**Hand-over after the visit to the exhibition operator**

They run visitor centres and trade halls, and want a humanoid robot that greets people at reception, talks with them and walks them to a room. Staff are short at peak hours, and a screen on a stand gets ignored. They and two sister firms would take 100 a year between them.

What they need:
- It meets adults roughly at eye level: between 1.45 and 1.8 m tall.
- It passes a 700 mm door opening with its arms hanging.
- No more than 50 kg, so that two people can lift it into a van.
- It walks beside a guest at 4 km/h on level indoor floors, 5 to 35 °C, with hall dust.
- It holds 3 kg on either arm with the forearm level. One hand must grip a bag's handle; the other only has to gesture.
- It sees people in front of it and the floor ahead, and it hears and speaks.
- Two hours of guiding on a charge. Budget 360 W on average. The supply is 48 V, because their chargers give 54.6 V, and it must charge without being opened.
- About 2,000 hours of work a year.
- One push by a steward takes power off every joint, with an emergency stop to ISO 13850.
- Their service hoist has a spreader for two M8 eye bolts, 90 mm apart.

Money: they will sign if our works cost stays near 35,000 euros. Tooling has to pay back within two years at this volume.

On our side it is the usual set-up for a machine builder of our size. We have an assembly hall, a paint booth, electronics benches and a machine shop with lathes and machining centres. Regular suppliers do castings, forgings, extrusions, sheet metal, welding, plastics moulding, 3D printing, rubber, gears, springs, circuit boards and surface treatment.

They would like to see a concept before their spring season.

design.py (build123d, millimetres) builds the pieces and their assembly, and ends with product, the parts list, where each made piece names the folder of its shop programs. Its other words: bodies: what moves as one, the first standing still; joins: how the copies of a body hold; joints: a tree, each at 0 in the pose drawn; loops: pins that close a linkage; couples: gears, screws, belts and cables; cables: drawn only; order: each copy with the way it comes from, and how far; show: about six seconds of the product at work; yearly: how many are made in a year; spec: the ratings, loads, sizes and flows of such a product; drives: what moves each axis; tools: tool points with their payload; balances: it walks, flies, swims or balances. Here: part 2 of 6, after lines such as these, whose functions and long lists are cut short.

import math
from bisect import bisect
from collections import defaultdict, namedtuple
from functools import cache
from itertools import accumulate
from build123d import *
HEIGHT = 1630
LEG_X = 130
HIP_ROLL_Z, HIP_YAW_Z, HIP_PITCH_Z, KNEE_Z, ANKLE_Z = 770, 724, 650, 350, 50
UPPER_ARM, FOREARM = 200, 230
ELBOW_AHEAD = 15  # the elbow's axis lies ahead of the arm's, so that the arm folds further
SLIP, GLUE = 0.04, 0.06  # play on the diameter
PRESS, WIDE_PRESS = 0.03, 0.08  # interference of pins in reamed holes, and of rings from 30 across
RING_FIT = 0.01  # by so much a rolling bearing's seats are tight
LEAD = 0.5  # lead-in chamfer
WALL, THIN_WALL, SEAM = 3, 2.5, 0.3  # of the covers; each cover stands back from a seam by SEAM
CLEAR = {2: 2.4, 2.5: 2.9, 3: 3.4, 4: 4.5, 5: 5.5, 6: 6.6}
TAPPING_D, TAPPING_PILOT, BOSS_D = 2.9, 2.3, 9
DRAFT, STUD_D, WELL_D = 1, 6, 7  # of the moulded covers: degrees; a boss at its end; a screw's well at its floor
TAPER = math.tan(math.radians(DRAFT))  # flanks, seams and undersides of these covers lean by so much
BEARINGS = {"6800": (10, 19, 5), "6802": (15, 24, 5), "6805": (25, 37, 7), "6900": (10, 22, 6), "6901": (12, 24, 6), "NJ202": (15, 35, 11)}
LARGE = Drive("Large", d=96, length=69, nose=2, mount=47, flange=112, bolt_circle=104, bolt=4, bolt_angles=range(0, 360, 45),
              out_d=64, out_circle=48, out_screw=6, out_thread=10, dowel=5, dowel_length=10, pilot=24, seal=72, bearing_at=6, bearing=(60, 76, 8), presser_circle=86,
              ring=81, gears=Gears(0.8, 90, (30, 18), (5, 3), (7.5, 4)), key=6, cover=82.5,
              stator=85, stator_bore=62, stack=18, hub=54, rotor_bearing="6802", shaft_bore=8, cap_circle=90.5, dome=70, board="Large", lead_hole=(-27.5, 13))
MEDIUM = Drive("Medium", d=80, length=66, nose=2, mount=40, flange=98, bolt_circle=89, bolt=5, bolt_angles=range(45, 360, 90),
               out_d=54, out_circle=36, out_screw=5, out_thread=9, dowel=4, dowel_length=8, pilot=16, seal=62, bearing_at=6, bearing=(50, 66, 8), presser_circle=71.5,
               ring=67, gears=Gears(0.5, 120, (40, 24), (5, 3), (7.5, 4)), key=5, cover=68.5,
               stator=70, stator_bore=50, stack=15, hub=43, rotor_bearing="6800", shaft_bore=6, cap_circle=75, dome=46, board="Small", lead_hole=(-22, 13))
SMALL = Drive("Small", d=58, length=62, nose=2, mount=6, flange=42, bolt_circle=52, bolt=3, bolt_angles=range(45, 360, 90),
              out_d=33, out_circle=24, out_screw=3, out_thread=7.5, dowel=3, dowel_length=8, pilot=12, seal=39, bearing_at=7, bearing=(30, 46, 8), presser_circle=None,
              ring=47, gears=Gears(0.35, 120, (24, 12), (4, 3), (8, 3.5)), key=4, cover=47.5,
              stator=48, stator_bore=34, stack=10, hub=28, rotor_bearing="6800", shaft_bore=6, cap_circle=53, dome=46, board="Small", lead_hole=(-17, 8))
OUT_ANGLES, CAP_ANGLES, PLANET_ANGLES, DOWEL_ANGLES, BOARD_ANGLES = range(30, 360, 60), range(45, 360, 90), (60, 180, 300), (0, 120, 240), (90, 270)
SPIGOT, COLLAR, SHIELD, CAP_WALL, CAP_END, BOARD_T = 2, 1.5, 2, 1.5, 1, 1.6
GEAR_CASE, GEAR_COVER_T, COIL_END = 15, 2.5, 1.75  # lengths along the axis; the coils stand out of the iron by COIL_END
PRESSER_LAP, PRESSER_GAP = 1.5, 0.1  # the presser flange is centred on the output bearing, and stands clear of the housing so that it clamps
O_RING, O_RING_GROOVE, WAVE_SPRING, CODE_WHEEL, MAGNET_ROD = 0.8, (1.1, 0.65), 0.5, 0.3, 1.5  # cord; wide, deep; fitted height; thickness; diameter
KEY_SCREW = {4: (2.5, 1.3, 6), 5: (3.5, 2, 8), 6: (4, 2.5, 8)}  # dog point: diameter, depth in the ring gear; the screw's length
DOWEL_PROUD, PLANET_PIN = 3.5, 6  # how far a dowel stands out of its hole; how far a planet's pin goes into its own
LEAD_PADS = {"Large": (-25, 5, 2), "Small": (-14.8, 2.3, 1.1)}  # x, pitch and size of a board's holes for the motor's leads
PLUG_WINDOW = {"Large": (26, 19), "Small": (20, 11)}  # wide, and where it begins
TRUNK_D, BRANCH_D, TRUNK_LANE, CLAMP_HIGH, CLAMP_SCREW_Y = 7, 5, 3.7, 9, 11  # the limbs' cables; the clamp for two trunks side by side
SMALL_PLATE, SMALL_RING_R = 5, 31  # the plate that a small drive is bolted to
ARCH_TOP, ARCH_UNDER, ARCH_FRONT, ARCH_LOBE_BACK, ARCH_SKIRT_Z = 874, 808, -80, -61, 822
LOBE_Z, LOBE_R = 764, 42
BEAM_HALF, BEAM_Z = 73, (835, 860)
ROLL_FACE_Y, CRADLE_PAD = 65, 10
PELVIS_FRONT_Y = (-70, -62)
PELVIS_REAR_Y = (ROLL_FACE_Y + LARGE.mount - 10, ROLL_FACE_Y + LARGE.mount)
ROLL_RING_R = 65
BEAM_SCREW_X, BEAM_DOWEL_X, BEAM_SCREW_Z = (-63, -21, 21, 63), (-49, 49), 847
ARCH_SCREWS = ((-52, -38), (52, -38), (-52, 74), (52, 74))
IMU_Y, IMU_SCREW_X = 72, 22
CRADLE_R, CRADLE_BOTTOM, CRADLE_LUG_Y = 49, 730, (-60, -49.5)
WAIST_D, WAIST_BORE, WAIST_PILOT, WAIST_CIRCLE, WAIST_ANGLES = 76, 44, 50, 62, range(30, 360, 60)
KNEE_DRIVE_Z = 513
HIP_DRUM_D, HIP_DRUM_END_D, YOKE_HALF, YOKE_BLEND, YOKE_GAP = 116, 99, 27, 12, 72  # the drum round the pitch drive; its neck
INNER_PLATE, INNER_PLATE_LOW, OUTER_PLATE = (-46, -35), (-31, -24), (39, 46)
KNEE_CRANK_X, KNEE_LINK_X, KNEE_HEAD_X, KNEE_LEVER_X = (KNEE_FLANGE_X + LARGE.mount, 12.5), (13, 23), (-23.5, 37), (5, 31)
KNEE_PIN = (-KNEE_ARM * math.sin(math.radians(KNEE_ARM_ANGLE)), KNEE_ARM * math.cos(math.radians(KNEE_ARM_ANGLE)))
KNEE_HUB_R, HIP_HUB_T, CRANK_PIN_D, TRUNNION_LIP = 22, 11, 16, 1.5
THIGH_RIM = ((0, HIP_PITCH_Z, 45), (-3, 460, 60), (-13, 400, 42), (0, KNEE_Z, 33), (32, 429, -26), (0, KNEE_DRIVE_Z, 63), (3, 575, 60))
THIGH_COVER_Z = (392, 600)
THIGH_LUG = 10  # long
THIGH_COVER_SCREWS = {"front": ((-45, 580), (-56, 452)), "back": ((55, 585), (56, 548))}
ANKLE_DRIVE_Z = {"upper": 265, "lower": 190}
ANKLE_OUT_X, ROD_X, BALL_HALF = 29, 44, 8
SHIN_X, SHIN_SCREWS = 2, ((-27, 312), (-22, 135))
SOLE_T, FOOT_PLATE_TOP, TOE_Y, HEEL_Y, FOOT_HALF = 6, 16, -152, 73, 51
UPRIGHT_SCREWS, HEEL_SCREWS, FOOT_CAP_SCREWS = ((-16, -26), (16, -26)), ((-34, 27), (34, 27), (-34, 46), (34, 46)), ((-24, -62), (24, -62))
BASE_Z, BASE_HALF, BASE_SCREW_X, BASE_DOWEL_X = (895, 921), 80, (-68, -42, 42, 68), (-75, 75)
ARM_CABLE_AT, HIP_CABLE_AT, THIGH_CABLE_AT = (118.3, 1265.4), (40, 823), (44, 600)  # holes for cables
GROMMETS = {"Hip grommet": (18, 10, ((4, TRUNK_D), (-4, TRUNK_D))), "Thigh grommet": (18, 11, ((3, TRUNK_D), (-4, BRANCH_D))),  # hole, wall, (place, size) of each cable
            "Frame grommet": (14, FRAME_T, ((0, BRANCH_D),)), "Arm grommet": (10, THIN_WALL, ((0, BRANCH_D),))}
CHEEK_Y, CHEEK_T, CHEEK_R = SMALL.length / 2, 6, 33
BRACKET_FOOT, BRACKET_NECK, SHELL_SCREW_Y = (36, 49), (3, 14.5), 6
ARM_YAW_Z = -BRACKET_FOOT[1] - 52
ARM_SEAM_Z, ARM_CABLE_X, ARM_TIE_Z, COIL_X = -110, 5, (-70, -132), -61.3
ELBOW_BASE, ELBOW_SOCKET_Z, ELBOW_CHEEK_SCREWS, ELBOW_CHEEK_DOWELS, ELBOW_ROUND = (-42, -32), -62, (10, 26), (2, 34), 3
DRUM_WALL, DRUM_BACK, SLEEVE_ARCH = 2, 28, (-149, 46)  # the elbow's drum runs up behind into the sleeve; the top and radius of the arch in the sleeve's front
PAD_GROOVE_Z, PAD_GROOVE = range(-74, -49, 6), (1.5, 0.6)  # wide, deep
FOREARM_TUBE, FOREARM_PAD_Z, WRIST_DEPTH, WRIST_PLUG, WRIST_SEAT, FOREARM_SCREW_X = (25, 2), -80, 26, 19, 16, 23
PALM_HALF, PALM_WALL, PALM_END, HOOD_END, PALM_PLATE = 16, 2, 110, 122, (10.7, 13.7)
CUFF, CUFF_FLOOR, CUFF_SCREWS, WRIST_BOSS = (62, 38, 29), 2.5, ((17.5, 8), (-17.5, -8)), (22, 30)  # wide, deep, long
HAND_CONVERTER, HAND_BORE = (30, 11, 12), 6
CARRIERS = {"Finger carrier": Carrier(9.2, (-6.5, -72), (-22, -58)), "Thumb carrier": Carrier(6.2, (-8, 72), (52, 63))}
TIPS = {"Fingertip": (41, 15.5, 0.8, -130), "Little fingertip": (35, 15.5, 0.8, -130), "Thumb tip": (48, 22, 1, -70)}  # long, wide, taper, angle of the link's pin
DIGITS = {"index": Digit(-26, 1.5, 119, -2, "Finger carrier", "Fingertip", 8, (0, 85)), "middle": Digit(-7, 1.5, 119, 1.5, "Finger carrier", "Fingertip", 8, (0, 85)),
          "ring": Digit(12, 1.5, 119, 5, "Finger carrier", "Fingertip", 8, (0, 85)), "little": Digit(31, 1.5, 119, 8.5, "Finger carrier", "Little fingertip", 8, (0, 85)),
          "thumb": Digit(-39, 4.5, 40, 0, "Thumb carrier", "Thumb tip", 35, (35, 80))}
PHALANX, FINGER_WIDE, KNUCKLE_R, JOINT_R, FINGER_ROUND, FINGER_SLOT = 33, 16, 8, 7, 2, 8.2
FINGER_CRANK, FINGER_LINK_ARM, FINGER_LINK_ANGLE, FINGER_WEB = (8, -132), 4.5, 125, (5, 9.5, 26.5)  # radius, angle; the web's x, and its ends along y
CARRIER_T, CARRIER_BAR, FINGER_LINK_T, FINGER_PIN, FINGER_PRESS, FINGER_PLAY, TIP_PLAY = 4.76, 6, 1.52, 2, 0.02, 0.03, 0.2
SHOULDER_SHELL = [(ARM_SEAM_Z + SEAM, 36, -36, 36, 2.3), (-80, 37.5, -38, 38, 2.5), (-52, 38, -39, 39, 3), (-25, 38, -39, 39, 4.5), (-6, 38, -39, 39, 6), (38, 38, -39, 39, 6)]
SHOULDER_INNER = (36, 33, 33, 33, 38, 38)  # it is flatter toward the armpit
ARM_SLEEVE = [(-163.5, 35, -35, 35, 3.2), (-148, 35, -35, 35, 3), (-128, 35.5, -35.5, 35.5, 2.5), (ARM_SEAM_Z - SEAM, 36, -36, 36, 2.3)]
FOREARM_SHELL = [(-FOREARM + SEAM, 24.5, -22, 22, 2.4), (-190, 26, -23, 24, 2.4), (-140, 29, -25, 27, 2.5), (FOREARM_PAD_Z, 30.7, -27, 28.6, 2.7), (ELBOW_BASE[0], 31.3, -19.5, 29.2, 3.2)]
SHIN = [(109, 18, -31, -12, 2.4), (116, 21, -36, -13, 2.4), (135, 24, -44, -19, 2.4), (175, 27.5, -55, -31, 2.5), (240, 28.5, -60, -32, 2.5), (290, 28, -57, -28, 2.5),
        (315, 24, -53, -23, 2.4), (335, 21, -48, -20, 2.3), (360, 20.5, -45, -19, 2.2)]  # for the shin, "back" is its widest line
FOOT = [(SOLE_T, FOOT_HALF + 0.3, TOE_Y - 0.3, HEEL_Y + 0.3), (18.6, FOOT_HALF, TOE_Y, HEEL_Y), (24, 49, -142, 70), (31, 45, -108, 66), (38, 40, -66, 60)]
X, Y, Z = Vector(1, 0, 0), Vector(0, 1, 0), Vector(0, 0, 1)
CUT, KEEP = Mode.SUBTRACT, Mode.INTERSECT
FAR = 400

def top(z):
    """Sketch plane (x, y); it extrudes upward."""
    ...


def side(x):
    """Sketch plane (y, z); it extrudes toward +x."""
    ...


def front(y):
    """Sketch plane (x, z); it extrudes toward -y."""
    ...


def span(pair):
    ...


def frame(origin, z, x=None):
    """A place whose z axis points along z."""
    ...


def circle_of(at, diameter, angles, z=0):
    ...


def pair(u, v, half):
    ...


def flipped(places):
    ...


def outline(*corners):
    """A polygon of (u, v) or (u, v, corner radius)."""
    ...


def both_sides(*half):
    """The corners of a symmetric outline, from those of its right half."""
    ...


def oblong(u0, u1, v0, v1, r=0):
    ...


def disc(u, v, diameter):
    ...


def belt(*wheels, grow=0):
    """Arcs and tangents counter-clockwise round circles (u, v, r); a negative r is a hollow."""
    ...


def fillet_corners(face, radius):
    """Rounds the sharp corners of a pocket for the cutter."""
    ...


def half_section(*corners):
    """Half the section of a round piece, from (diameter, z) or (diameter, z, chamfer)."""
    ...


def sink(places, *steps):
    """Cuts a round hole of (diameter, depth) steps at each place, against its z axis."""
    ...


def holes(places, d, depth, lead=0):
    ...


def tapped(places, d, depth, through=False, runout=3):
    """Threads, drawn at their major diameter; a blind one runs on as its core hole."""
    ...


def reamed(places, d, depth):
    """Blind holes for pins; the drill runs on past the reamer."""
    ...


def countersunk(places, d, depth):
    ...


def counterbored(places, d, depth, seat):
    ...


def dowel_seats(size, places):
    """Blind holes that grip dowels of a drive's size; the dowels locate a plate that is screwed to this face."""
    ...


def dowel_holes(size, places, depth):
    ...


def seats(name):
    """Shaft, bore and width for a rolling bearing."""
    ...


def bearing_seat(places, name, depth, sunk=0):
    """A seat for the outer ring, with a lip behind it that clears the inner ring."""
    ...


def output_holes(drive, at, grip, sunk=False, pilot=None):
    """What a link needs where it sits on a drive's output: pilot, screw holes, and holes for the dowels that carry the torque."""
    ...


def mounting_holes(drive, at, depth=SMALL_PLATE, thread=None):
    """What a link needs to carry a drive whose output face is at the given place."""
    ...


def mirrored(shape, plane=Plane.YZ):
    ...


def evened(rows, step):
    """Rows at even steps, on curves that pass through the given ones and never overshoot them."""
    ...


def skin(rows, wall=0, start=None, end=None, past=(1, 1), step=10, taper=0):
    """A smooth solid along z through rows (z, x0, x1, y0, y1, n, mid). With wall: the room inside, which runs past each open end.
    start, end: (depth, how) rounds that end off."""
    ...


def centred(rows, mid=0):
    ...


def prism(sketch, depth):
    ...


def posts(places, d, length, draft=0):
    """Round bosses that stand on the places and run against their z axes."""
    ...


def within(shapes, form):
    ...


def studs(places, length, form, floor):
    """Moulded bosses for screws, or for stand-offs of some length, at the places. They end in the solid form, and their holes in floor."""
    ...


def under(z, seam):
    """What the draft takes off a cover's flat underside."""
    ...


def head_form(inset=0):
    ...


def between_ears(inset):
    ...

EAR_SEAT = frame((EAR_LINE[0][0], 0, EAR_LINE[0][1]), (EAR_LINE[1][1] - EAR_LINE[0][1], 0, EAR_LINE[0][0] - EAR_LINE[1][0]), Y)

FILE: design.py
def make_left_ear():
    """A shallow dish; it lies on its rim."""
    with BuildPart() as ear:
        extrude(top(-5) * oblong(-120, 120, -40, 200), 30)
        add(EAR_SEAT.inverse() * head_form(), mode=KEEP, clean=False)
        for room in (head_form(WALL), between_ears(0)):
            add(EAR_SEAT.inverse() * room, mode=CUT, clean=False)
    return ear.part


def make_right_ear():
    return mirrored(make_left_ear(), Plane.XZ)


# ================================================================ Pelvis and leg covers
def arch_outline(grow=0):
    return belt((LEG_X, LOBE_Z, LOBE_R), (82, ARCH_TOP - 52, 52), (-82, ARCH_TOP - 52, 52), (-LEG_X, LOBE_Z, LOBE_R),
                (-38, ARCH_UNDER - 30, -30), (38, ARCH_UNDER - 30, -30), grow=grow)


def arch_screws(z):
    return [frame((x, y, z), -Z) for x, y in ARCH_SCREWS]


def make_pelvis_arch():
    depth = ARCH_LOBE_BACK - ARCH_FRONT
    with BuildPart() as arch:
        extrude(front(ARCH_LOBE_BACK) * arch_outline(), depth, taper=DRAFT)
        fillet(arch.faces().sort_by(Axis.Y)[0].edges(), 7)
        with BuildPart(mode=CUT) as room:
            extrude(front(ARCH_LOBE_BACK) * arch_outline(-WALL), depth - WALL, taper=DRAFT)
            fillet(room.faces().sort_by(Axis.Y)[0].edges(), 7 - WALL)
    return arch.part


def make_pelvis_top_cover():
    """The white band over the pelvis, open below. The arch is glued to its front edge."""
    back, band = PELVIS_REAR_Y[0] - SEAM, (arch_outline() - arch_outline(-WALL)) & oblong(-FAR, FAR, ARCH_SKIRT_Z, HEIGHT)
    with BuildPart() as cover:
        extrude(front(back) * band.face(), back - ARCH_LOBE_BACK)
        holes([Pos(0, 0, ARCH_TOP)], WAIST_D + 2, WALL)
        studs(arch_screws(BEAM_Z[1]), 0, *(prism(top(BEAM_Z[0]) * disc(0, 0, FAR), ARCH_TOP - under - BEAM_Z[0]) for under in (WALL / 2, WALL - 0.5)))
    return cover.part


def thigh_cover_screws(part, x):
    return [frame((x, y, z), X) for y, z in THIGH_COVER_SCREWS[part]]


def thigh_band(part):
    """The band between the thigh plates, with two lugs for screws from the outer plate."""
    way, low = (-1, THIGH_COVER_Z[0]) if part == "front" else (1, 478)
    with BuildPart() as cover:
        band = (belt(*THIGH_RIM, grow=SEAM + WALL) - belt(*THIGH_RIM, grow=SEAM)) & oblong(*sorted((way * 30, way * 90)), low - 1, THIGH_COVER_Z[1] + 1)
        extrude(side(INNER_PLATE[0]) * band.face(), OUTER_PLATE[1] - INNER_PLATE[0])
        inner, outer, high = INNER_PLATE[0] + 5, OUTER_PLATE[0] + 1, THIGH_COVER_Z[1]
        corners = [(-25, low, 8), (outer, low, 8), (outer, high, 2), (inner, high, 2), (inner, 468, 10), (-25, 443, 10)]
        extrude(front(100) * (outline(*corners) if way < 0 else oblong(inner, outer, low, high, 4)), 200, mode=KEEP)
        for y, z in THIGH_COVER_SCREWS[part]:
            lug = belt((y, z, 2.8), (y + way * 30, z, 2.8 + 30 * TAPER)) & belt(*THIGH_RIM, grow=SEAM + WALL / 2)
            flanks = outline(*((OUTER_PLATE[0] + x, y + way * deep) for x, deep in ((0, -4), (0, 30), (-THIGH_LUG - 68 * TAPER, 30), (-THIGH_LUG, -4))))
            add(prism(side(OUTER_PLATE[0]) * lug.face(), -2 * THIGH_LUG) & prism(top(z - 5) * flanks, 10))
    return cover.part


def thigh_cover(part):
    with BuildPart() as cover:
        add(thigh_band(part))
        holes(thigh_cover_screws(part, OUTER_PLATE[0]), TAPPING_PILOT, THIGH_LUG + 1)
    return cover.part


def make_left_thigh_cover():
    return thigh_cover("front")


def make_right_thigh_cover():
    return mirrored(thigh_cover("front"))


def make_left_thigh_back():
    return thigh_cover("back")


def make_right_thigh_back():
    return mirrored(thigh_cover("back"))


def shank_outline(grow=0):
    """The shank frame from the side."""
    half = [(15, ANKLE_Z - 15, 15), (15, 95, 40), (22, 122, 20), (22, 146, 20), (35, 172, 30), (35, 280, 30), (27, 300, 15), (27, 324, 15),
            (KNEE_HUB_R, 340, 15), (KNEE_HUB_R, KNEE_Z + KNEE_HUB_R, KNEE_HUB_R)]
    return outline(*both_sides(*((y + grow, z, r) for y, z, r in half)))


def knee_lever_outline(grow=0):
    return belt((0, KNEE_Z, KNEE_HUB_R - 0.2), (KNEE_PIN[0], KNEE_Z + KNEE_PIN[1], 11), grow=grow)


@cache
def shin_form(inset=0):
    rows = [(z, -half, half, y0, mid + 12, n, mid) for z, half, y0, mid, n in SHIN]
    return skin(rows, inset, end=(16, "dome"), past=(-inset, 0), taper=TAPER) - under(SHIN[0][0] + inset, SHIN[0][3])


def shin_seat(gap):
    """The room of the shank and its knee lever, on which the shin cover lies."""
    return [prism(side(-40) * shape, 80) for shape in (shank_outline(gap), knee_lever_outline(gap + 0.7))]


def make_shin_cover():
    with BuildPart() as cover:
        add(shin_form(), clean=False)
        add([shin_form(THIN_WALL), *shin_seat(SEAM)], mode=CUT, clean=False)
        studs([frame((0, y, z), Y) for y, z in SHIN_SCREWS], 0, shin_form(1.2), shin_form(2))
    return cover.part


def foot_outline(inset):
    return oblong(-FOOT_HALF + inset, FOOT_HALF - inset, TOE_Y + inset, HEEL_Y - inset, 38 - inset)


def foot_cap_screws(z):
    return [frame((x, y, z), -Z) for x, y in FOOT_CAP_SCREWS]


@cache
def foot_form(inset=0):
    """A drafted skirt round the foot plate, and the instep on it."""
    rows = [(z - inset * (k > 0) - (k == 0) * bool(inset), inset - half, half - inset, toe + inset, heel - inset) for k, (z, half, toe, heel) in enumerate(FOOT)]
    skirt, instep = ([(top(z) * oblong(x0, x1, y0, y1, 0.74 * x1)).outer_wire() for z, x0, x1, y0, y1 in part] for part in (rows[:2], evened(rows[1:], 9)))
    return Solid.make_loft(skirt, ruled=True) + Solid.make_loft(instep)


def heel_opening():
    return prism(side(-60) * outline((-14, 46), (18, FOOT_PLATE_TOP + 1.6, 14), (90, FOOT_PLATE_TOP + 1.6), (90, 46)), 120)


def make_foot_cap():
    with BuildPart() as cap:
        add(foot_form(), clean=False)
        add(foot_form(THIN_WALL), mode=CUT, clean=False)
        extrude(top(FOOT_PLATE_TOP + 1) * outline(*both_sides((28, -35, 6), (33, -10, 6), (43.5, 16, 6), (43.5, 55, 3))), 40, mode=CUT, clean=False)
        add(heel_opening(), mode=CUT, clean=False)
        studs(foot_cap_screws(FOOT_PLATE_TOP), 0, foot_form(1.2), foot_form(2.4))
    return cap.part


# ================================================================ Arm covers and hands
def shell_screws(z, x, ys):
    return [frame((s * x, y, z), X * s) for s in (1, -1) for y in ys]


def shell_pads(form, z, ys):
    """Pads that bear on an arm bracket's sides, with sunk holes for their screws."""
    places = flipped(shell_screws(z, SMALL_RING_R - 1, ys))
    add(within(posts(places, 10, 12), form), clean=False)
    sink(places, (CLEAR[3], 0), (CLEAR[3], 2), (6.5, 2), (6.5, 12))


@cache
def shoulder_shell():
    """The front half of the left upper arm: it flows up into a hood round the roll drive."""
    rows, end = [(row[0], -inner, *row[2:]) for row, inner in zip(centred(SHOULDER_SHELL), SHOULDER_INNER)], (38, "barrel")
    with BuildPart() as shell:
        add(skin(rows, end=end, step=7), clean=False)
        add(skin(rows, THIN_WALL, end=end, step=7), mode=CUT, clean=False)
        extrude(front(-SEAM) * oblong(-50, 50, -130, 50), 60, mode=KEEP, clean=False)
        cheek_room = belt((0, 0, CHEEK_R + 1), (48, 34, 12), (-60, 40, 12), (-58, -68, 6))
        extrude(front(-CHEEK_Y + 0.7) * cheek_room, 20, mode=CUT, clean=False)
        opening = (front(2.4 - CHEEK_Y) * cheek_room) & skin(rows, 2.8, end=end, step=7)  # takes the feather off that cut's inner edge
        extrude(opening.face(), 5, dir=-Y, mode=CUT, clean=False)
        extrude(front(1) * oblong(-60, -22, -BRACKET_FOOT[0], -12), 60, mode=CUT, clean=False)  # for the fork, as the arm swings in
        shell_pads(skin(rows, 1.2, end=end, step=7), -sum(BRACKET_FOOT) / 2, [-SHELL_SCREW_Y])
    return shell.part


def make_left_shoulder_shell():
    return shoulder_shell()


def make_right_shoulder_shell():
    return mirrored(shoulder_shell())


def arm_cable_hole():
    return frame((ARM_CABLE_X, SHOULDER_SHELL[2][3], ARM_YAW_Z - plug_level(SMALL)), Y)


def make_left_shoulder_back():
    with BuildPart() as shell:
        add(mirrored(shoulder_shell(), Plane.XZ), clean=False)
        holes([arm_cable_hole() * Pos(0, 0, 1)], GROMMETS["Arm grommet"][0], 6)
    return shell.part


def make_right_shoulder_back():
    return mirrored(make_left_shoulder_back())


def make_arm_sleeve():
    rows = centred(ARM_SLEEVE)
    with BuildPart() as sleeve:
        add(skin(rows), clean=False)
        add(skin(rows, THIN_WALL), mode=CUT, clean=False)
        extrude(front(-2) * disc(0, SLEEVE_ARCH[0] - SLEEVE_ARCH[1], 2 * SLEEVE_ARCH[1]), 50, mode=CUT, clean=False)  # the forearm folds into it
        shell_pads(skin(rows, 1.2), -UPPER_ARM + sum(BRACKET_FOOT) / 2, [SHELL_SCREW_Y])
    return sleeve.part


def forearm_screws(z):
    return [frame((s * FOREARM_SCREW_X, ELBOW_AHEAD + 8, z), Z) for s in (1, -1)]


@cache
def forearm_form(inset=0):
    return Pos(0, ELBOW_AHEAD, 0) * skin(centred(FOREARM_SHELL), inset, step=16)


def forearm_pad_room(grow):
    return prism(front(ELBOW_AHEAD - 6 + grow) * oblong(-50, 50, FOREARM_PAD_Z - grow, 0), 60)


def make_forearm_shell():
    """Its floor centres it on the forearm's tube."""
    with BuildPart() as shell:
        add(forearm_form(), clean=False)
        add(within([forearm_form(THIN_WALL)], prism(top(-FOREARM + SEAM + THIN_WALL) * disc(0, ELBOW_AHEAD, 100), FOREARM)), mode=CUT, clean=False)
        add(forearm_pad_room(0), mode=CUT, clean=False)
        holes(flipped([Pos(0, ELBOW_AHEAD, -FOREARM)]), FOREARM_TUBE[0] + 0.4, 2 * THIN_WALL)
    return shell.part


def make_forearm_pad():
    """Two lugs reach back into the shell and are glued there; they take the screws from the elbow fork."""
    lugs = [prism(top(ELBOW_BASE[0]) * oblong(*sorted((s * (FOREARM_SCREW_X - 4), s * 40)), ELBOW_AHEAD - 13, ELBOW_AHEAD + 12, 2), -16) for s in (1, -1)]
    with BuildPart() as pad:
        add(forearm_form(), clean=False)
        add(forearm_form(THIN_WALL) - lugs, mode=CUT, clean=False)
        add(forearm_pad_room(-0.05) + within(lugs, forearm_form(THIN_WALL + 0.05)), mode=KEEP, clean=False)
        holes(forearm_screws(ELBOW_BASE[0]), TAPPING_PILOT, 12)
        for z in PAD_GROOVE_Z:  # ribs across its face
            add(prism(top(z) * oblong(-50, 50, -50, ELBOW_AHEAD - 9), PAD_GROOVE[0]) - forearm_form(PAD_GROOVE[1]), mode=CUT, clean=False)
    return pad.part


def digit(path, wide, thick, n=2.3):
    """A finger from its tip up to its root, through (z, x, y, scale)."""
    return skin([(z, x - wide * k / 2, x + wide * k / 2, y - thick * k / 2, y + thick * k / 2, n, y) for z, x, y, k in path], start=(min(wide, thick) * 0.4, "dome"), step=5)


def wrist_screw(x):
    return [frame((x, 0, -WRIST_DEPTH / 2), -X)]


def wrist_socket():
    """The forearm tube goes in here; a screw through both, into the plug, holds the hand."""
    holes([Pos(0, 0, 0)], FOREARM_TUBE[0] + 0.3, WRIST_DEPTH + 0.5, LEAD)
    sink(wrist_screw(-30), (8.5, 0), (8.5, 30 - WRIST_SEAT), (CLEAR[4], 30 - WRIST_SEAT), (CLEAR[4], 30))


def make_left_hand():
    """Smooth and relaxed: the palm looks inward, the fingers curl and the thumb stands off."""
    palm = [(-104, -13, 12, -38, 38, 3, 0), (-85, -17, 15, -42, 42, 3, 0), (-55, -22, 18, -41, 41, 2.8, 0), (-28, -25, 21, -31, 31, 2.4, 0), (0, -23, 23, -22, 22, 2.3, 0)]
    with BuildPart() as hand:
        add(skin(palm, start=(9, "dome"), step=6), clean=False)
        for y, reach, curl in ((-29, 184, 32), (-10, 190, 36), (9.5, 185, 34), (28, 168, 26)):
            add(digit([(-reach, -curl, y, 0.8), (24 - reach, -0.55 * curl, y, 0.88), (-126, -4, y, 1), (-104, -1, y, 1), (-80, -1, y * 0.95, 1)], 20, 17), clean=False)
        add(digit([(-113, -59, -33, 0.66), (-90, -53, -32, 0.82), (-62, -44, -28, 1), (-42, -30, -20, 1.2), (-30, -12, -12, 0.8)], 26, 23), clean=False)
        wrist_socket()
    return hand.part


# ================================================================ Right hand: an actuator in the palm bends each knuckle, and a crossed link the joint beyond
def polar(radius, angle):
    return Vector(radius * math.sin(math.radians(angle)), radius * math.cos(math.radians(angle)))


def turned_to(point, angle):
    return Pos(point) * Rot(0, 0, -angle)


def bearing_of(way):
    return math.degrees(math.atan2(way.X, way.Y))


LINK_ANCHOR = polar(FINGER_LINK_ARM, FINGER_LINK_ANGLE)


def link_pin_angle(bend):
    """Where the link, which is as long as the phalanx, holds the tip's pin."""
    back = LINK_ANCHOR - polar(PHALANX, bend)
    return bearing_of(back) + math.degrees(math.acos((back.length ** 2 + FINGER_LINK_ARM ** 2 - PHALANX ** 2) / (2 * back.length * FINGER_LINK_ARM)))


def knuckle_frame(finger):
    return Pos(finger.x, finger.y, finger.z) * Rot(0, finger.lean, 0) * frame((0, 0, 0), X, Y)


def pin_holes(points, thick, fit):
    holes([Pos(p) * Pos(0, 0, thick / 2) for p in points], FINGER_PIN + fit, thick)


def finger_screws(lift=0):
    """Through the palm's plate into a carrier's edge."""
    seat, _, places = CARRIERS["Finger carrier"]
    return [frame((seat + lift, y, 0), X) for y in places]


def thumb_screws(z):
    """Through the carrier's side into a rib of the palm's frame."""
    seat, _, places = CARRIERS["Thumb carrier"]
    return [frame((seat - CARRIER_BAR / 2, y, z), -Z) for y in places]


def digit_carrier(name):
    """A bar under the palm's plate, with the knuckle's tongue at one end and the actuator's lug at the other."""
    (seat, (tail_x, tail_y), _), r = CARRIERS[name], CARRIER_BAR / 2
    neck = (seat - r, math.copysign(13, tail_y), r)
    tongue, eye = (0, 0, 3.4), (LINK_ANCHOR.X, LINK_ANCHOR.Y, 2.4)
    with BuildPart() as carrier:
        shape = belt(tongue, eye, neck) if tail_y > 0 else belt(tongue, neck, eye)
        shape += belt(neck, (seat - r, tail_y, r)) + belt((seat - r, tail_y, r), (tail_x, tail_y, r))
        extrude(shape.face(), CARRIER_T / 2, both=True)
        pin_holes([Vector(), LINK_ANCHOR], CARRIER_T, FINGER_PLAY)
        pin_holes([Vector(tail_x, tail_y)], CARRIER_T, -FINGER_PRESS)
        if name == "Thumb carrier":
            holes(thumb_screws(-CARRIER_T / 2), CLEAR[2.5], CARRIER_T)
        else:
            tapped(finger_screws(), 2.5, CARRIER_BAR, through=True)
    return carrier.part


def make_finger_carrier():
    return digit_carrier("Finger carrier")


def make_thumb_carrier():
    return digit_carrier("Thumb carrier")


PHALANX_PINS = (Vector(), Vector(0, PHALANX), polar(*FINGER_CRANK))  # knuckle, middle joint, actuator


def make_phalanx():
    """Two cheeks and a web on the palm's side; the links lie in the slot."""
    web, near, far = FINGER_WEB
    with BuildPart() as phalanx:
        extrude(belt(*((p.X, p.Y, r) for p, r in zip(PHALANX_PINS, (KNUCKLE_R, JOINT_R, 3.8)))), FINGER_WIDE / 2, both=True)
        fillet(phalanx.faces().filter_by(Axis.Z).edges(), FINGER_ROUND)
        extrude(side(web) * oblong(-20, 50, -FINGER_SLOT / 2, FINGER_SLOT / 2), -20, mode=CUT)
        for ends in ((-20, near), (far, 50)):
            extrude(side(web) * oblong(*ends, -FINGER_SLOT / 2, FINGER_SLOT / 2, 3.3), 10, mode=CUT)
        pin_holes(PHALANX_PINS, FINGER_WIDE, -FINGER_PRESS)
    return phalanx.part


def make_finger_link():
    with BuildPart() as link:
        extrude((oblong(-1.5, 1.5, 0, PHALANX) + disc(0, 0, 4.8) + disc(0, PHALANX, 4.8)).face(), FINGER_LINK_T)
        holes([Pos(0, y, FINGER_LINK_T) for y in (0, PHALANX)], FINGER_PIN - FINGER_PRESS, FINGER_LINK_T)
    return link.part


def finger_tip(name):
    (length, wide, taper, angle), shoulder = TIPS[name], JOINT_R + SEAM
    path = [(-length, 0, 0, taper), (-0.55 * length, 0, 0, 0.6 + 0.4 * taper), (-shoulder, 0, 0, 1)]
    with BuildPart() as tip:
        add(Rot(90, 0, 0) * digit(path, 2 * JOINT_R, wide, 3.2), clean=False)
        extrude(belt((0, 0, JOINT_R - 0.2), (0, shoulder + 2, 4)), CARRIER_T / 2, both=True, clean=False)  # its tongue
        pin_holes([Vector(), polar(FINGER_LINK_ARM, angle)], CARRIER_T, TIP_PLAY)
    return tip.part


def make_fingertip():
    return finger_tip("Fingertip")


def make_little_fingertip():
    return finger_tip("Little fingertip")


def make_thumb_tip():
    return finger_tip("Thumb tip")


HAND_AT = Rot(0, 180, 0)  # from the wrist's frame


def cuff_screws(z):
    return [frame((x, y, z), -Z) for x, y in CUFF_SCREWS]


def make_palm_frame():
    """A boss on the forearm's tube, and a plate that carries the five digits."""
    (half, end), (inner, outer), thumb = WRIST_BOSS, PALM_PLATE, DIGITS["thumb"]
    rib, edge, wing, top_edge = thumb.x + CARRIER_T / 2, thumb.x + FINGER_WIDE / 2 + 2, thumb.z + 47, PALM_END - 1
    with BuildPart() as palm:
        extrude(front(outer) * outline((-half, CUFF_FLOOR), (half, CUFF_FLOOR), (half, end + 3, 8), (27, 48, 8), (35, top_edge, 2), (thumb.x - 4.5, top_edge, 2),
                                       (thumb.x - 4.5, wing, 2), (edge, wing, 6), (edge, 48, 8), (-half, end + 3, 8)), 2 * outer)
        extrude(side(-60) * oblong(-20, inner, end, 130), 120, mode=CUT)
        holes(flipped([Pos(0, 0, CUFF_FLOOR)]), FOREARM_TUBE[0] + 0.1, WRIST_DEPTH + 0.5 - CUFF_FLOOR, 0.3)
        holes([Pos(0, 0, end)], HAND_BORE, end - WRIST_DEPTH)
        counterbored([HAND_AT * p for p in wrist_screw(-half)], 4, half, half - WRIST_SEAT)
        tapped(cuff_screws(CUFF_FLOOR), 3, 7)
        extrude(front(inner) * oblong(rib, edge, wing, top_edge), CARRIER_BAR)
        tapped([knuckle_frame(thumb) * p for p in thumb_screws(CARRIER_T / 2)], 2.5, edge - rib, through=True)
        for finger in (finger for finger in DIGITS.values() if finger is not thumb):
            countersunk([knuckle_frame(finger) * p for p in finger_screws(span(PALM_PLATE))], 2.5, span(PALM_PLATE))
    return palm.part


def palm_form(inset=0):
    """The flat of the hand, widening from the cuff to the knuckles."""
    low, flank = CUFF[2] - 2 + inset, DIGITS["thumb"].x - FINGER_WIDE / 2 - SEAM - PALM_WALL + inset
    with BuildPart() as form:
        extrude(front(PALM_HALF - inset) * outline((flank, low, 5.5 - inset), (33 - inset, low, 7 - inset), (40 - inset, 66, 100 - inset), (42 - inset, 140), (flank, 140)), 2 * (PALM_HALF - inset))
        fillet(form.faces().filter_by(Axis.Y).edges().filter_by(lambda edge: edge.center().Z < 139), 4 - inset)
    return form.part


def make_palm_shell():
    """Palm, back and cuff in one; it is pushed on over the frame from the wrist."""
    (wide, deep, long), thumb, room = CUFF, DIGITS["thumb"], PALM_HALF - PALM_WALL
    with BuildPart() as shell:
        add(palm_form())
        with BuildPart():
            extrude(oblong(-wide / 2, wide / 2, -deep / 2, deep / 2, 14), long + 2)
            fillet(faces().filter_by(Axis.Z).edges(), 2.5)
        add(skin([(z, -32, -2, 0, 23, 2, 11.5) for z in (33, 82)], start=(18, "dome"), end=(26, "dome"), step=5), clean=False)  # ball of the thumb
        add(palm_form(PALM_WALL), mode=CUT, clean=False)
        extrude(top(CUFF_FLOOR) * oblong(-WRIST_BOSS[0] - SEAM, WRIST_BOSS[0] + SEAM, -room, room), long + 2, mode=CUT, clean=False)
        extrude(side(-60) * outline((20, PALM_END), (20, 150), (-20, 150), (-20, HOOD_END), (-12, HOOD_END), (-9, PALM_END, 3)), 120, mode=CUT, clean=False)
        slot = FINGER_WIDE / 2 + 1
        extrude(front(20) * oblong(-60, thumb.x + 4, PALM_END + 4, 150), 40, mode=CUT, clean=False)
        extrude(front(30) * oblong(thumb.x - 2 * slot, thumb.x + slot, thumb.z - KNUCKLE_R - 1.5, 150, 2), 30 - PALM_PLATE[0], mode=CUT, clean=False)  # for the thumb
        holes(flipped([Pos()]), FOREARM_TUBE[0] + 0.6, CUFF_FLOOR)
        holes([HAND_AT * p for p in wrist_screw(-wide / 2 - 1)], 8.5, wide / 2)
        countersunk(cuff_screws(0), 3, CUFF_FLOOR)
    return shell.part


# ================================================================ Drives
Stations = namedtuple("Stations", "bearing face ring cover stator stator_end end shield board")


def stations(drive):
    """Where each part of a drive begins, from the output face back; face is the housing's."""
    bearing = -drive.bearing_at
    ring = bearing - drive.bearing[2]
    stator = ring - GEAR_CASE - GEAR_COVER_T
    end = stator - drive.stack - 2 * COIL_END - 2
    return Stations(bearing, bearing - PRESSER_LAP - PRESSER_GAP, ring, ring - GEAR_CASE, stator, end + 2, end, end - SHIELD, end - 2 * SHIELD)


def ratio(drive):
    return round(math.prod(1 + drive.gears.ring / sun for sun in drive.gears.suns), 3)

def rotor_seats(drive):
    """The faces of the two rotor bearings that look toward each other."""
    at, width = stations(drive), BEARINGS[drive.rotor_bearing][2]
    return at.cover - 1 - width, at.shield + 1 + WAVE_SPRING + width


def cap_screw(drive):
    return 2.5 if drive is MEDIUM else 3


def board_d(drive):
    return drive.dome - 2 * CAP_WALL - 1


def board_circle(drive):
    return board_d(drive) - 6


def planet_circle(drive):
    """The planet pins stand well inside the output screws."""
    return drive.out_circle - 2 * drive.out_screw - 1 if drive is not SMALL else 17


def ring_keys(drive, radius):
    """Four dog-point screws go through the housing into the ring gear, and take its torque. The ring is a slip fit, and is turned until the first finds its hole."""
    return [Rot(0, 0, a) * frame((radius, 0, stations(drive).ring - GEAR_CASE / 2), X) for a in range(0, 360, 90)]


def presser_screws(drive, z):
    return circle_of(Pos(), drive.presser_circle, OUT_ANGLES, z)


def ledge(wide, narrow, z):
    """A step in a bore, with a lead-in; a small one is all lead-in."""
    return [(wide, z), (narrow, z, 0.2) if wide - narrow > 1 else (narrow, z + (wide - narrow) / 2)]


def drive_housing(drive):
    """A rib inside parts the output bearing, which goes in from the front, from ring gear and motor."""
    at, outside, bearing, rib, iron = stations(drive), drive.d - SLIP, drive.bearing[1] - RING_FIT, drive.bearing[1] - 2.4, stations(drive).stator - COIL_END
    rear = [(outside, at.end, LEAD)] if drive is SMALL else [(outside, -drive.mount), (drive.flange, -drive.mount, LEAD), (drive.flange, at.end, LEAD)]
    with BuildPart() as housing:
        revolve(half_section((bearing, at.face, 0.3), (outside, at.face, LEAD), *rear, (drive.stator, at.end, LEAD), *ledge(drive.stator, drive.cover, iron),
                             *ledge(drive.cover, drive.ring + SLIP, at.cover), (drive.ring + SLIP, at.ring - COLLAR), (rib, at.ring - COLLAR), (rib, at.ring), (bearing, at.ring)))
        if drive is SMALL:
            tapped(circle_of(Pos(), drive.bolt_circle, drive.bolt_angles, at.face), drive.bolt, 9.5)
        else:
            holes(circle_of(Pos(), drive.bolt_circle, drive.bolt_angles, -drive.mount), CLEAR[drive.bolt], -drive.mount - at.end)
            tapped(presser_screws(drive, at.face), 3, 6)
        tapped(flipped(circle_of(Pos(), drive.cap_circle, CAP_ANGLES, at.end)), cap_screw(drive), 9)
        tapped(ring_keys(drive, drive.d / 2), drive.key, 10, through=True)
    return housing.part


def presser_flange(drive):
    """It carries the shaft seal and clamps the output bearing's outer ring. On a small drive, the screws that mount the drive draw it tight;
    the arm's yaw drive, which hangs by its back, has four of its own."""
    at, outside, seat = stations(drive), drive.d - SLIP, drive.bearing[1] + (-RING_FIT if drive is SMALL else SLIP)
    back, floor = at.bearing - PRESSER_LAP, -drive.nose
    nose = [(drive.flange - SLIP, floor, 0.4), (drive.flange - SLIP, -drive.mount), (outside, -drive.mount, 0.3)] if drive is SMALL else [(outside, floor, 0.3)]
    with BuildPart() as presser:
        revolve(half_section((drive.seal, floor, 0.3), *nose, (outside, back, 0.3), (seat, back, 0.3), (seat, at.bearing), (drive.seal, at.bearing)))
        if drive is SMALL:
            holes(circle_of(Pos(), drive.bolt_circle, drive.bolt_angles, -drive.mount), CLEAR[drive.bolt], -drive.mount - back)
        else:
            countersunk(presser_screws(drive, floor), 3, floor - back)
    return presser.part


def output_flange(drive):
    """Its collar lies behind the output bearing, round the planet carrier's plate. All its holes are blind, so that none passes the seal."""
    at, seat, recess = stations(drive), drive.bearing[0] + RING_FIT, drive.bearing[0] - 3
    with BuildPart() as flange:
        revolve(half_section((0, SPIGOT), (drive.pilot - SLIP, SPIGOT, LEAD), (drive.pilot - SLIP, 0), (seat, 0, LEAD), (seat, at.ring), (drive.out_d, at.ring),
                             (drive.out_d, at.ring - COLLAR, 0.3), (recess, at.ring - COLLAR, 0.3), (recess, at.ring), (0, at.ring)))
        tapped(circle_of(Pos(), drive.out_circle, OUT_ANGLES), drive.out_screw, drive.out_thread, runout=2)
        reamed(circle_of(Pos(), drive.out_circle, DOWEL_ANGLES), drive.dowel - PRESS, drive.dowel_length - DOWEL_PROUD)
        reamed(flipped(circle_of(Pos(), planet_circle(drive), PLANET_ANGLES, at.ring)), drive.dowel - PRESS, PLANET_PIN + 0.5)
    return flange.part


def seal_sleeve(drive):
    """The seal runs on it. It holds the output bearing against the flange's collar, and the link that is bolted on backs it."""
    bore, end = drive.bearing[0] + RING_FIT - WIDE_PRESS, stations(drive).bearing
    with BuildPart() as sleeve:
        revolve(half_section((bore, 0), (drive.out_d, 0), (drive.out_d, end, 0.4), (bore, end, 0.3)))
    return sleeve.part


def gear_cover(drive):
    """It closes the gear case with an O-ring, and carries the rotor's front bearing."""
    at, (bore, outside, width), (d, near, far) = stations(drive), seats(drive.rotor_bearing), o_ring_groove(drive)
    rim, seat = drive.cover + PRESS, rotor_seats(drive)[0]
    with BuildPart() as cover:
        revolve(half_section((outside - 3, at.cover), (rim, at.cover, 0.2), (rim, near), (d, near), (d, far), (rim, far), (rim, at.stator), (outside + 4, at.stator),
                             (outside + 4, seat, 0.3), (outside, seat, 0.3), (outside, at.cover - 1), (outside - 3, at.cover - 1)))
    return cover.part


def o_ring_groove(drive):
    (wide, deep), middle = O_RING_GROOVE, stations(drive).cover - GEAR_COVER_T / 2
    return drive.cover - 2 * deep, middle + wide / 2, middle - wide / 2


def rotor_shaft(drive):
    """The sun's shank is tight only under the thick hub, so that it doesn't swell the journals."""
    at, (bore, outside, width), (a, b) = stations(drive), seats(drive.rotor_bearing), rotor_seats(drive)
    tight, free = drive.shaft_bore - PRESS, drive.shaft_bore + 0.4
    with BuildPart() as shaft:
        revolve(half_section((free, at.cover - 1), (bore, at.cover - 1, 0.3), (bore, a), (bore + 2.4, a), (bore + 2.4, a - 0.5),
                             (drive.hub - GLUE, a - 0.5, 0.3), (drive.hub - GLUE, b + 0.5, 0.3), (bore + 2.4, b + 0.5), (bore + 2.4, b), (bore, b),
                             (bore, at.shield + 0.5, 0.3), (tight, at.shield + 0.5), (tight, a - 1), (free, a - 0.5)))
    return shaft.part


def plug_level(drive):
    """The middle of the socket on the driver board."""
    return stations(drive).board - BOARD_T - TRUNK_D / 2


def clamp_seat(drive):
    """Where a cable clamp stands on the cap, ahead of the plug."""
    return Pos(drive.cap_circle / 2 - 1.8, 0, stations(drive).board - BOARD_T) * Rot(180, 0, 0)


def clamp_screws(at, lift=0):
    return [at * Pos(0, s * CLAMP_SCREW_Y, lift) for s in (1, -1)]


def end_shield(drive):
    """The rotor's rear bearing slides in it against a wave spring. Its rim carries the driver board."""
    at, outside, seat = stations(drive), BEARINGS[drive.rotor_bearing][1] + 0.02, rotor_seats(drive)[1]
    rim, inner = drive.dome - 2 * CAP_WALL - SLIP, at.end + 1.2
    with BuildPart() as shield:
        revolve(half_section((outside, seat, 0.3), (outside + 4, seat, 0.3), (outside + 4, inner), (drive.stator - SLIP, inner, 0.3), (drive.stator - SLIP, at.end),
                             (drive.d, at.end), (drive.d, at.shield, 0.3), (rim, at.shield), (rim, at.board, 0.3), (board_circle(drive) - 4, at.board),
                             (board_circle(drive) - 4, at.shield), (outside - 3, at.shield), (outside - 3, at.shield + 1), (outside, at.shield + 1)))
        holes(flipped(circle_of(Pos(), drive.cap_circle, CAP_ANGLES, at.shield)), CLEAR[cap_screw(drive)], inner - at.shield)
        tapped(flipped(circle_of(Pos(), board_circle(drive), BOARD_ANGLES, at.board)), 2, inner - at.board, through=True)
        holes([Pos(drive.lead_hole[0], 0, inner)], drive.lead_hole[1], inner - at.board)  # for the motor's leads
    return shield.part


def drive_cap(drive, trunnion=None, clamp=False):
    """trunnion: (bearing, length), where the far side of a fork runs on the cap. clamp: a thicker flange takes a cable clamp."""
    at, back, inside = stations(drive), -drive.length, drive.dome - 2 * CAP_WALL
    tail, flange = [(drive.dome, back, LEAD), (0, back)], at.board - BOARD_T * clamp
    if trunnion:
        bore, outside, width = seats(trunnion[0])
        end = back - trunnion[1]
        tail = [(drive.dome, end + width + 0.5, LEAD), (bore + 2.4, end + width + 0.5), (bore + 2.4, end + width), (bore, end + width), (bore, end, LEAD), (0, end)]
    with BuildPart() as cap:
        revolve(half_section((inside, at.shield, 0.3), (drive.d, at.shield), (drive.d, flange, 0.3), (drive.dome, flange), *tail, (0, back + CAP_END), (inside, back + CAP_END)))
        holes(flipped(circle_of(Pos(), drive.cap_circle, CAP_ANGLES, flange)), CLEAR[cap_screw(drive)], at.shield - flange)
        wide, begins = PLUG_WINDOW[drive.board]
        extrude(top(at.board - BOARD_T) * oblong(begins, drive.dome, -wide / 2, wide / 2, 3.5), -drive.length, mode=CUT)  # for the plugs
        if clamp:
            tapped(clamp_screws(clamp_seat(drive)), 2.5, at.shield - flange, through=True)
    return cap.part


def driver_board(drive):
    """Its underside faces the motor, with a magnetic sensor for the output's angle and an optical one for the rotor's."""
    with BuildPart() as board:
        extrude(disc(0, 0, board_d(drive)), BOARD_T)
        holes(circle_of(Pos(), board_circle(drive), BOARD_ANGLES, BOARD_T), 2.2, BOARD_T)
        if drive is LARGE:
            x, pitch, d = LEAD_PADS[drive.board]
            holes([Pos(x, k * pitch, BOARD_T) for k in (-1, 0, 1)], d, BOARD_T)
    return board.part


def ring_piece(inside, outside, z0, z1):
    with BuildPart() as ring:
        revolve(half_section((inside, z0), (outside, z0), (outside, z1), (inside, z1)))
    return ring.part


def output_bearing(drive, outer):
    """Crossed rollers; they are drawn as a ridge of the outer ring in the inner ring's vee."""
    (bore, outside, width), z = drive.bearing, stations(drive).ring
    race, vee = (bore + outside) / 2 + (0.3 if outer else -0.1), width / 4
    with BuildPart() as ring:
        revolve(half_section((outside if outer else bore, z, 0.2), (outside if outer else bore, z + width, 0.2), (race, z + width), (race, z + width / 2 + vee),
                             (race - 2 * vee, z + width / 2), (race, z + width / 2 - vee), (race, z)))
    return ring.part


def shaft_seal(drive):
    z = -drive.nose - 0.3
    with BuildPart() as seal:
        revolve(half_section((drive.out_d, z - 2.4), (drive.out_d + 1, z), (drive.seal + WIDE_PRESS, z), (drive.seal + WIDE_PRESS, z - 3), (drive.seal - 1.6, z - 3), (drive.seal - 1.6, z - 0.8),
                             (drive.out_d + 2.4, z - 0.8), (drive.out_d + 1.4, z - 3), (drive.out_d, z - 3)))
    return seal.part


def gear_stages(drive):
    """For the output stage and the motor's stage: pitch diameters of sun and planets, number of planets, where the teeth begin, and their width."""
    gears, front = drive.gears, stations(drive).ring - COLLAR
    return [(gears.module * sun, gears.module * (gears.ring - sun) / 2, count, z, face)
            for sun, count, z, face in zip(gears.suns, gears.planets, (front, front - gears.faces[0] - COLLAR), gears.faces)]


def ring_gear(drive):
    at, pitch, (dog, deep, _) = stations(drive), drive.gears.module * drive.gears.ring, KEY_SCREW[drive.key]
    with BuildPart() as ring:
        revolve(half_section((drive.ring, at.ring - COLLAR, 0.3), (drive.ring, at.cover), (pitch, at.cover), (pitch, at.ring - COLLAR)))
        holes(ring_keys(drive, drive.ring / 2), dog + 0.02, deep)
    return ring.part


def planet_carrier(drive):
    """Both stages' planets with their carriers, the pins that drive the output flange, and the rod that turns the output's magnet."""
    at, stages = stations(drive), gear_stages(drive)
    sun, planet, _, z, face = stages[0]
    with BuildPart() as carrier:
        extrude(top(at.ring) * disc(0, 0, drive.bearing[0] - 3.4), -COLLAR - 0.2)
        add(posts([Pos(0, 0, z)], sun - 0.4, face))
        extrude(top(z - face) * disc(0, 0, sun + 2 * planet - 5), -COLLAR)
        for sun, planet, count, z, face in stages:
            add(posts(circle_of(Pos(), sun + planet, range(0, 360, 360 // count), z), planet - 0.4, face))
        add(posts(circle_of(Pos(), planet_circle(drive), PLANET_ANGLES, at.ring + PLANET_PIN), drive.dowel, PLANET_PIN))
        add(posts([Pos(0, 0, at.ring)], MAGNET_ROD, at.ring - at.shield - 2))
    return carrier.part


def sun_gear(drive):
    at, (sun, _, _, z, face), end, bore = stations(drive), gear_stages(drive)[1], rotor_seats(drive)[1] + 1, MAGNET_ROD + 0.5
    with BuildPart() as gear:
        revolve(half_section((bore, z - 0.2), (sun - 0.2, z - 0.2), (sun - 0.2, at.cover + 0.2), (drive.shaft_bore + 1.6, at.cover + 0.2), (drive.shaft_bore + 1.6, at.cover - 1),
                             (drive.shaft_bore, at.cover - 1), (drive.shaft_bore, end, 0.3), (bore, end)))
    return gear.part


def stator(drive):
    at, depth = stations(drive), (drive.stator - drive.stator_bore) / 2
    with BuildPart() as core:
        add(ring_piece(drive.stator_bore, drive.stator - GLUE, at.stator_end + COIL_END, at.stator - COIL_END))
        with Locations((0, 0, (at.stator + at.stator_end) / 2)), PolarLocations((drive.stator + drive.stator_bore) / 4 - 0.5, 18):
            Box(depth - 2.6, drive.stator_bore * 0.16, drive.stack + 2 * COIL_END - 0.6)  # coils
    return core.part


def magnet_ring(drive):
    at = stations(drive)
    return ring_piece(drive.hub, drive.stator_bore - 1, at.stator_end + COIL_END, at.stator - COIL_END)


def make_large_housing():
    return drive_housing(LARGE)


def make_large_presser_flange():
    return presser_flange(LARGE)


def make_large_output_flange():
    return output_flange(LARGE)


def make_large_seal_sleeve():
    return seal_sleeve(LARGE)


def make_large_gear_cover():
    return gear_cover(LARGE)


def make_large_rotor_shaft():
    return rotor_shaft(LARGE)


def make_large_end_shield():
    return end_shield(LARGE)


def make_large_cap():
    return drive_cap(LARGE)


def make_medium_housing():
    return drive_housing(MEDIUM)


def make_medium_presser_flange():
    return presser_flange(MEDIUM)


def make_medium_output_flange():
    return output_flange(MEDIUM)


def make_medium_seal_sleeve():
    return seal_sleeve(MEDIUM)


def make_medium_gear_cover():
    return gear_cover(MEDIUM)


def make_medium_rotor_shaft():
    return rotor_shaft(MEDIUM)


def make_medium_end_shield():
    return end_shield(MEDIUM)


def make_medium_cap():
    return drive_cap(MEDIUM, clamp=True)


def make_small_housing():
    return drive_housing(SMALL)


def make_small_presser_flange():
    return presser_flange(SMALL)


def make_small_output_flange():
    return output_flange(SMALL)


def make_small_seal_sleeve():
    return seal_sleeve(SMALL)


def make_small_gear_cover():
    return gear_cover(SMALL)


def make_small_rotor_shaft():
    return rotor_shaft(SMALL)


def make_small_end_shield():
    return end_shield(SMALL)


def make_small_cap():
    return drive_cap(SMALL)


def make_large_trunnion_cap():
    return drive_cap(LARGE, ("6805", OUTER_PLATE[1] - TRUNNION_LIP - INNER_PLATE[1] - LARGE.length), clamp=True)


def make_small_trunnion_cap():
    return drive_cap(SMALL, ("6802", CHEEK_T))


def make_large_driver_board():
    return driver_board(LARGE)


def make_small_driver_board():
    return driver_board(SMALL)


# ================================================================ Pelvis
def roll_output(s):
    return frame((s * LEG_X, ROLL_FACE_Y, HIP_ROLL_Z), -Y, Z)


def beam_screws(y, way, xs=BEAM_SCREW_X):
    return [frame((x, y, BEAM_SCREW_Z), Y * way) for x in xs]


def beam_dowels(y, way):
    return beam_screws(y, way, BEAM_DOWEL_X)


def imu_screws(z):
    return [frame((s * IMU_SCREW_X, IMU_Y, z), -Z) for s in (1, -1)]


def make_pelvis_beam():
    floor = BEAM_Z[1] - 6
    with BuildPart() as beam:
        extrude(top(BEAM_Z[0]) * oblong(-BEAM_HALF, BEAM_HALF, PELVIS_FRONT_Y[1], PELVIS_REAR_Y[0]), span(BEAM_Z))
        room = oblong(-BEAM_HALF + 5, BEAM_HALF - 5, PELVIS_FRONT_Y[1] + 16, PELVIS_REAR_Y[0] - 16, 8) - oblong(-BEAM_HALF, BEAM_HALF, -12, 12) - disc(0, 0, WAIST_D) - oblong(-24, 24, -60, 0)
        for pocket in room.faces():
            extrude(top(BEAM_Z[0]) * fillet_corners(pocket, 6), floor - BEAM_Z[0], mode=CUT)
        sink([Pos(0, 0, BEAM_Z[1])], (WAIST_PILOT + 1, 0), (WAIST_PILOT, LEAD), (WAIST_PILOT, 3), (WAIST_BORE, 3), (WAIST_BORE, span(BEAM_Z)))
        tapped(circle_of(Pos(), WAIST_CIRCLE, WAIST_ANGLES, BEAM_Z[1]), 6, 14)
        tapped(beam_screws(PELVIS_FRONT_Y[1], -1) + beam_screws(PELVIS_REAR_Y[0], 1), 5, 11.5)
        dowel_seats(LARGE, beam_dowels(PELVIS_FRONT_Y[1], -1) + beam_dowels(PELVIS_REAR_Y[0], 1))
        holes(arch_screws(floor), CLEAR[3], 6)
        tapped(imu_screws(floor), 3, 6, through=True)
    return beam.part


def make_pelvis_front_plate():
    shape = belt((LEG_X, HIP_ROLL_Z, 24), (76, 828, 31), (-76, 828, 31), (-LEG_X, HIP_ROLL_Z, 24), (-42, 776, -42), (42, 776, -42))
    with BuildPart() as plate:
        extrude(front(PELVIS_FRONT_Y[1]) * shape, span(PELVIS_FRONT_Y))
        bearing_seat([frame((s * LEG_X, PELVIS_FRONT_Y[0], HIP_ROLL_Z), -Y) for s in (1, -1)], "6901", span(PELVIS_FRONT_Y))
        countersunk(beam_screws(PELVIS_FRONT_Y[0], -1), 5, span(PELVIS_FRONT_Y))
        dowel_holes(LARGE, beam_dowels(PELVIS_FRONT_Y[0], -1), span(PELVIS_FRONT_Y))
    return plate.part


def make_pelvis_rear_plate():
    shape = belt((LEG_X, HIP_ROLL_Z, ROLL_RING_R), (70, 830, 32), (-70, 830, 32), (-LEG_X, HIP_ROLL_Z, ROLL_RING_R), (-38, 783, -27), (38, 783, -27))
    with BuildPart() as plate:
        extrude(front(PELVIS_REAR_Y[1]) * shape, span(PELVIS_REAR_Y))
        for s in (1, -1):
            mounting_holes(LARGE, roll_output(s), span(PELVIS_REAR_Y))
        holes([frame((x, PELVIS_REAR_Y[1], z), Y) for x, z in pair(0, HIP_CABLE_AT[1], HIP_CABLE_AT[0])], GROMMETS["Hip grommet"][0], span(PELVIS_REAR_Y), LEAD)
        countersunk(beam_screws(PELVIS_REAR_Y[1], 1), 5, span(PELVIS_REAR_Y))
        dowel_holes(LARGE, beam_dowels(PELVIS_REAR_Y[1], 1), span(PELVIS_REAR_Y))
    return plate.part


def make_waist_post():
    high = BASE_Z[0] - BEAM_Z[1]
    with BuildPart() as post:
        revolve(half_section((WAIST_BORE, -2.5, LEAD), (WAIST_PILOT - SLIP, -2.5, LEAD), (WAIST_PILOT - SLIP, 0), (WAIST_D, 0, LEAD), (WAIST_D, high, LEAD),
                             (WAIST_PILOT - SLIP, high), (WAIST_PILOT - SLIP, high + 2.5, LEAD), (WAIST_BORE, high + 2.5, LEAD)))
        holes(circle_of(Pos(), WAIST_CIRCLE, WAIST_ANGLES, high), CLEAR[6], high)
    return post.part


# ================================================================ Legs: drawn for the left leg, with x from its centre
YAW_OUTPUT = frame((0, 0, HIP_YAW_Z), -Z, Y)
PITCH_OUTPUT = frame((INNER_PLATE[1], 0, HIP_PITCH_Z), -X, Z)
KNEE_OUTPUT = frame((KNEE_CRANK_X[0], 0, KNEE_DRIVE_Z), X, Z)
ANKLE_OUTPUT = {"upper": frame((ANKLE_OUT_X, 0, ANKLE_DRIVE_Z["upper"]), X, Y), "lower": frame((-ANKLE_OUT_X, 0, ANKLE_DRIVE_Z["lower"]), -X, Y)}
# The housings are turned so that their plugs look where the cables come from
ROLL_SEAT, YAW_SEAT = frame(roll_output(1).position, -Y, Z - X), frame(YAW_OUTPUT.position, -Z, -X)
PITCH_SEAT, KNEE_SEAT = frame(PITCH_OUTPUT.position, -X, Y), frame(KNEE_OUTPUT.position, X, Y + Z)
YOKE_BOLT_ANGLES, YOKE_NECK_Z, YOKE_GRIP, YOKE_WEB = (0, 45, 90, 270, 315), HIP_PITCH_Z + HIP_DRUM_D / 2 + 0.5, 9, 14
# Cable clips on both sides of the knee: z is the screw's axis, and x points to the cable
THIGH_CLIP_LEAN = 45  # degrees: the cable leaves the thigh's clip forward, so that its loop stays wide with the knee bent
THIGH_CLIP, SHANK_CLIP = frame((INNER_PLATE_LOW[1], -13, 432), X, -Y) * Rot(0, 0, -THIGH_CLIP_LEAN), frame((-11, 27, 312), Y, -X)


def make_yaw_cradle():
    """It turns on the hip roll drive and on a pin in front, and holds the upright yaw drive."""
    rim, pad = HIP_YAW_Z + MEDIUM.mount, ROLL_FACE_Y - CRADLE_PAD
    with BuildPart() as cradle:
        extrude(top(CRADLE_BOTTOM) * outline(*both_sides((16, CRADLE_LUG_Y[0]), (CRADLE_R, -34, 24), (CRADLE_R, 32, 24), (33, pad, 8), (33, ROLL_FACE_Y))), rim - CRADLE_BOTTOM)
        extrude(front(ROLL_FACE_Y) * outline(*both_sides((33, rim - 1), (33, HIP_ROLL_Z + 33, 33))), CRADLE_PAD)
        extrude(front(CRADLE_LUG_Y[1]) * outline((-16, rim - 1), (16, rim - 1), (16, HIP_ROLL_Z + 16, 16), (-16, HIP_ROLL_Z + 16, 16)), span(CRADLE_LUG_Y))
        extrude(top(CRADLE_BOTTOM) * oblong(-24, 24, -80, pad, 6), 25, mode=CUT)  # lets a key reach the lower screws
        mounting_holes(MEDIUM, YAW_OUTPUT, rim - CRADLE_BOTTOM, thread=12)
        output_holes(LARGE, roll_output(0), CRADLE_PAD)
        holes([frame((0, CRADLE_LUG_Y[0], HIP_ROLL_Z), -Y)], BEARINGS["6901"][0] - PRESS, span(CRADLE_LUG_Y), LEAD)
    return cradle.part
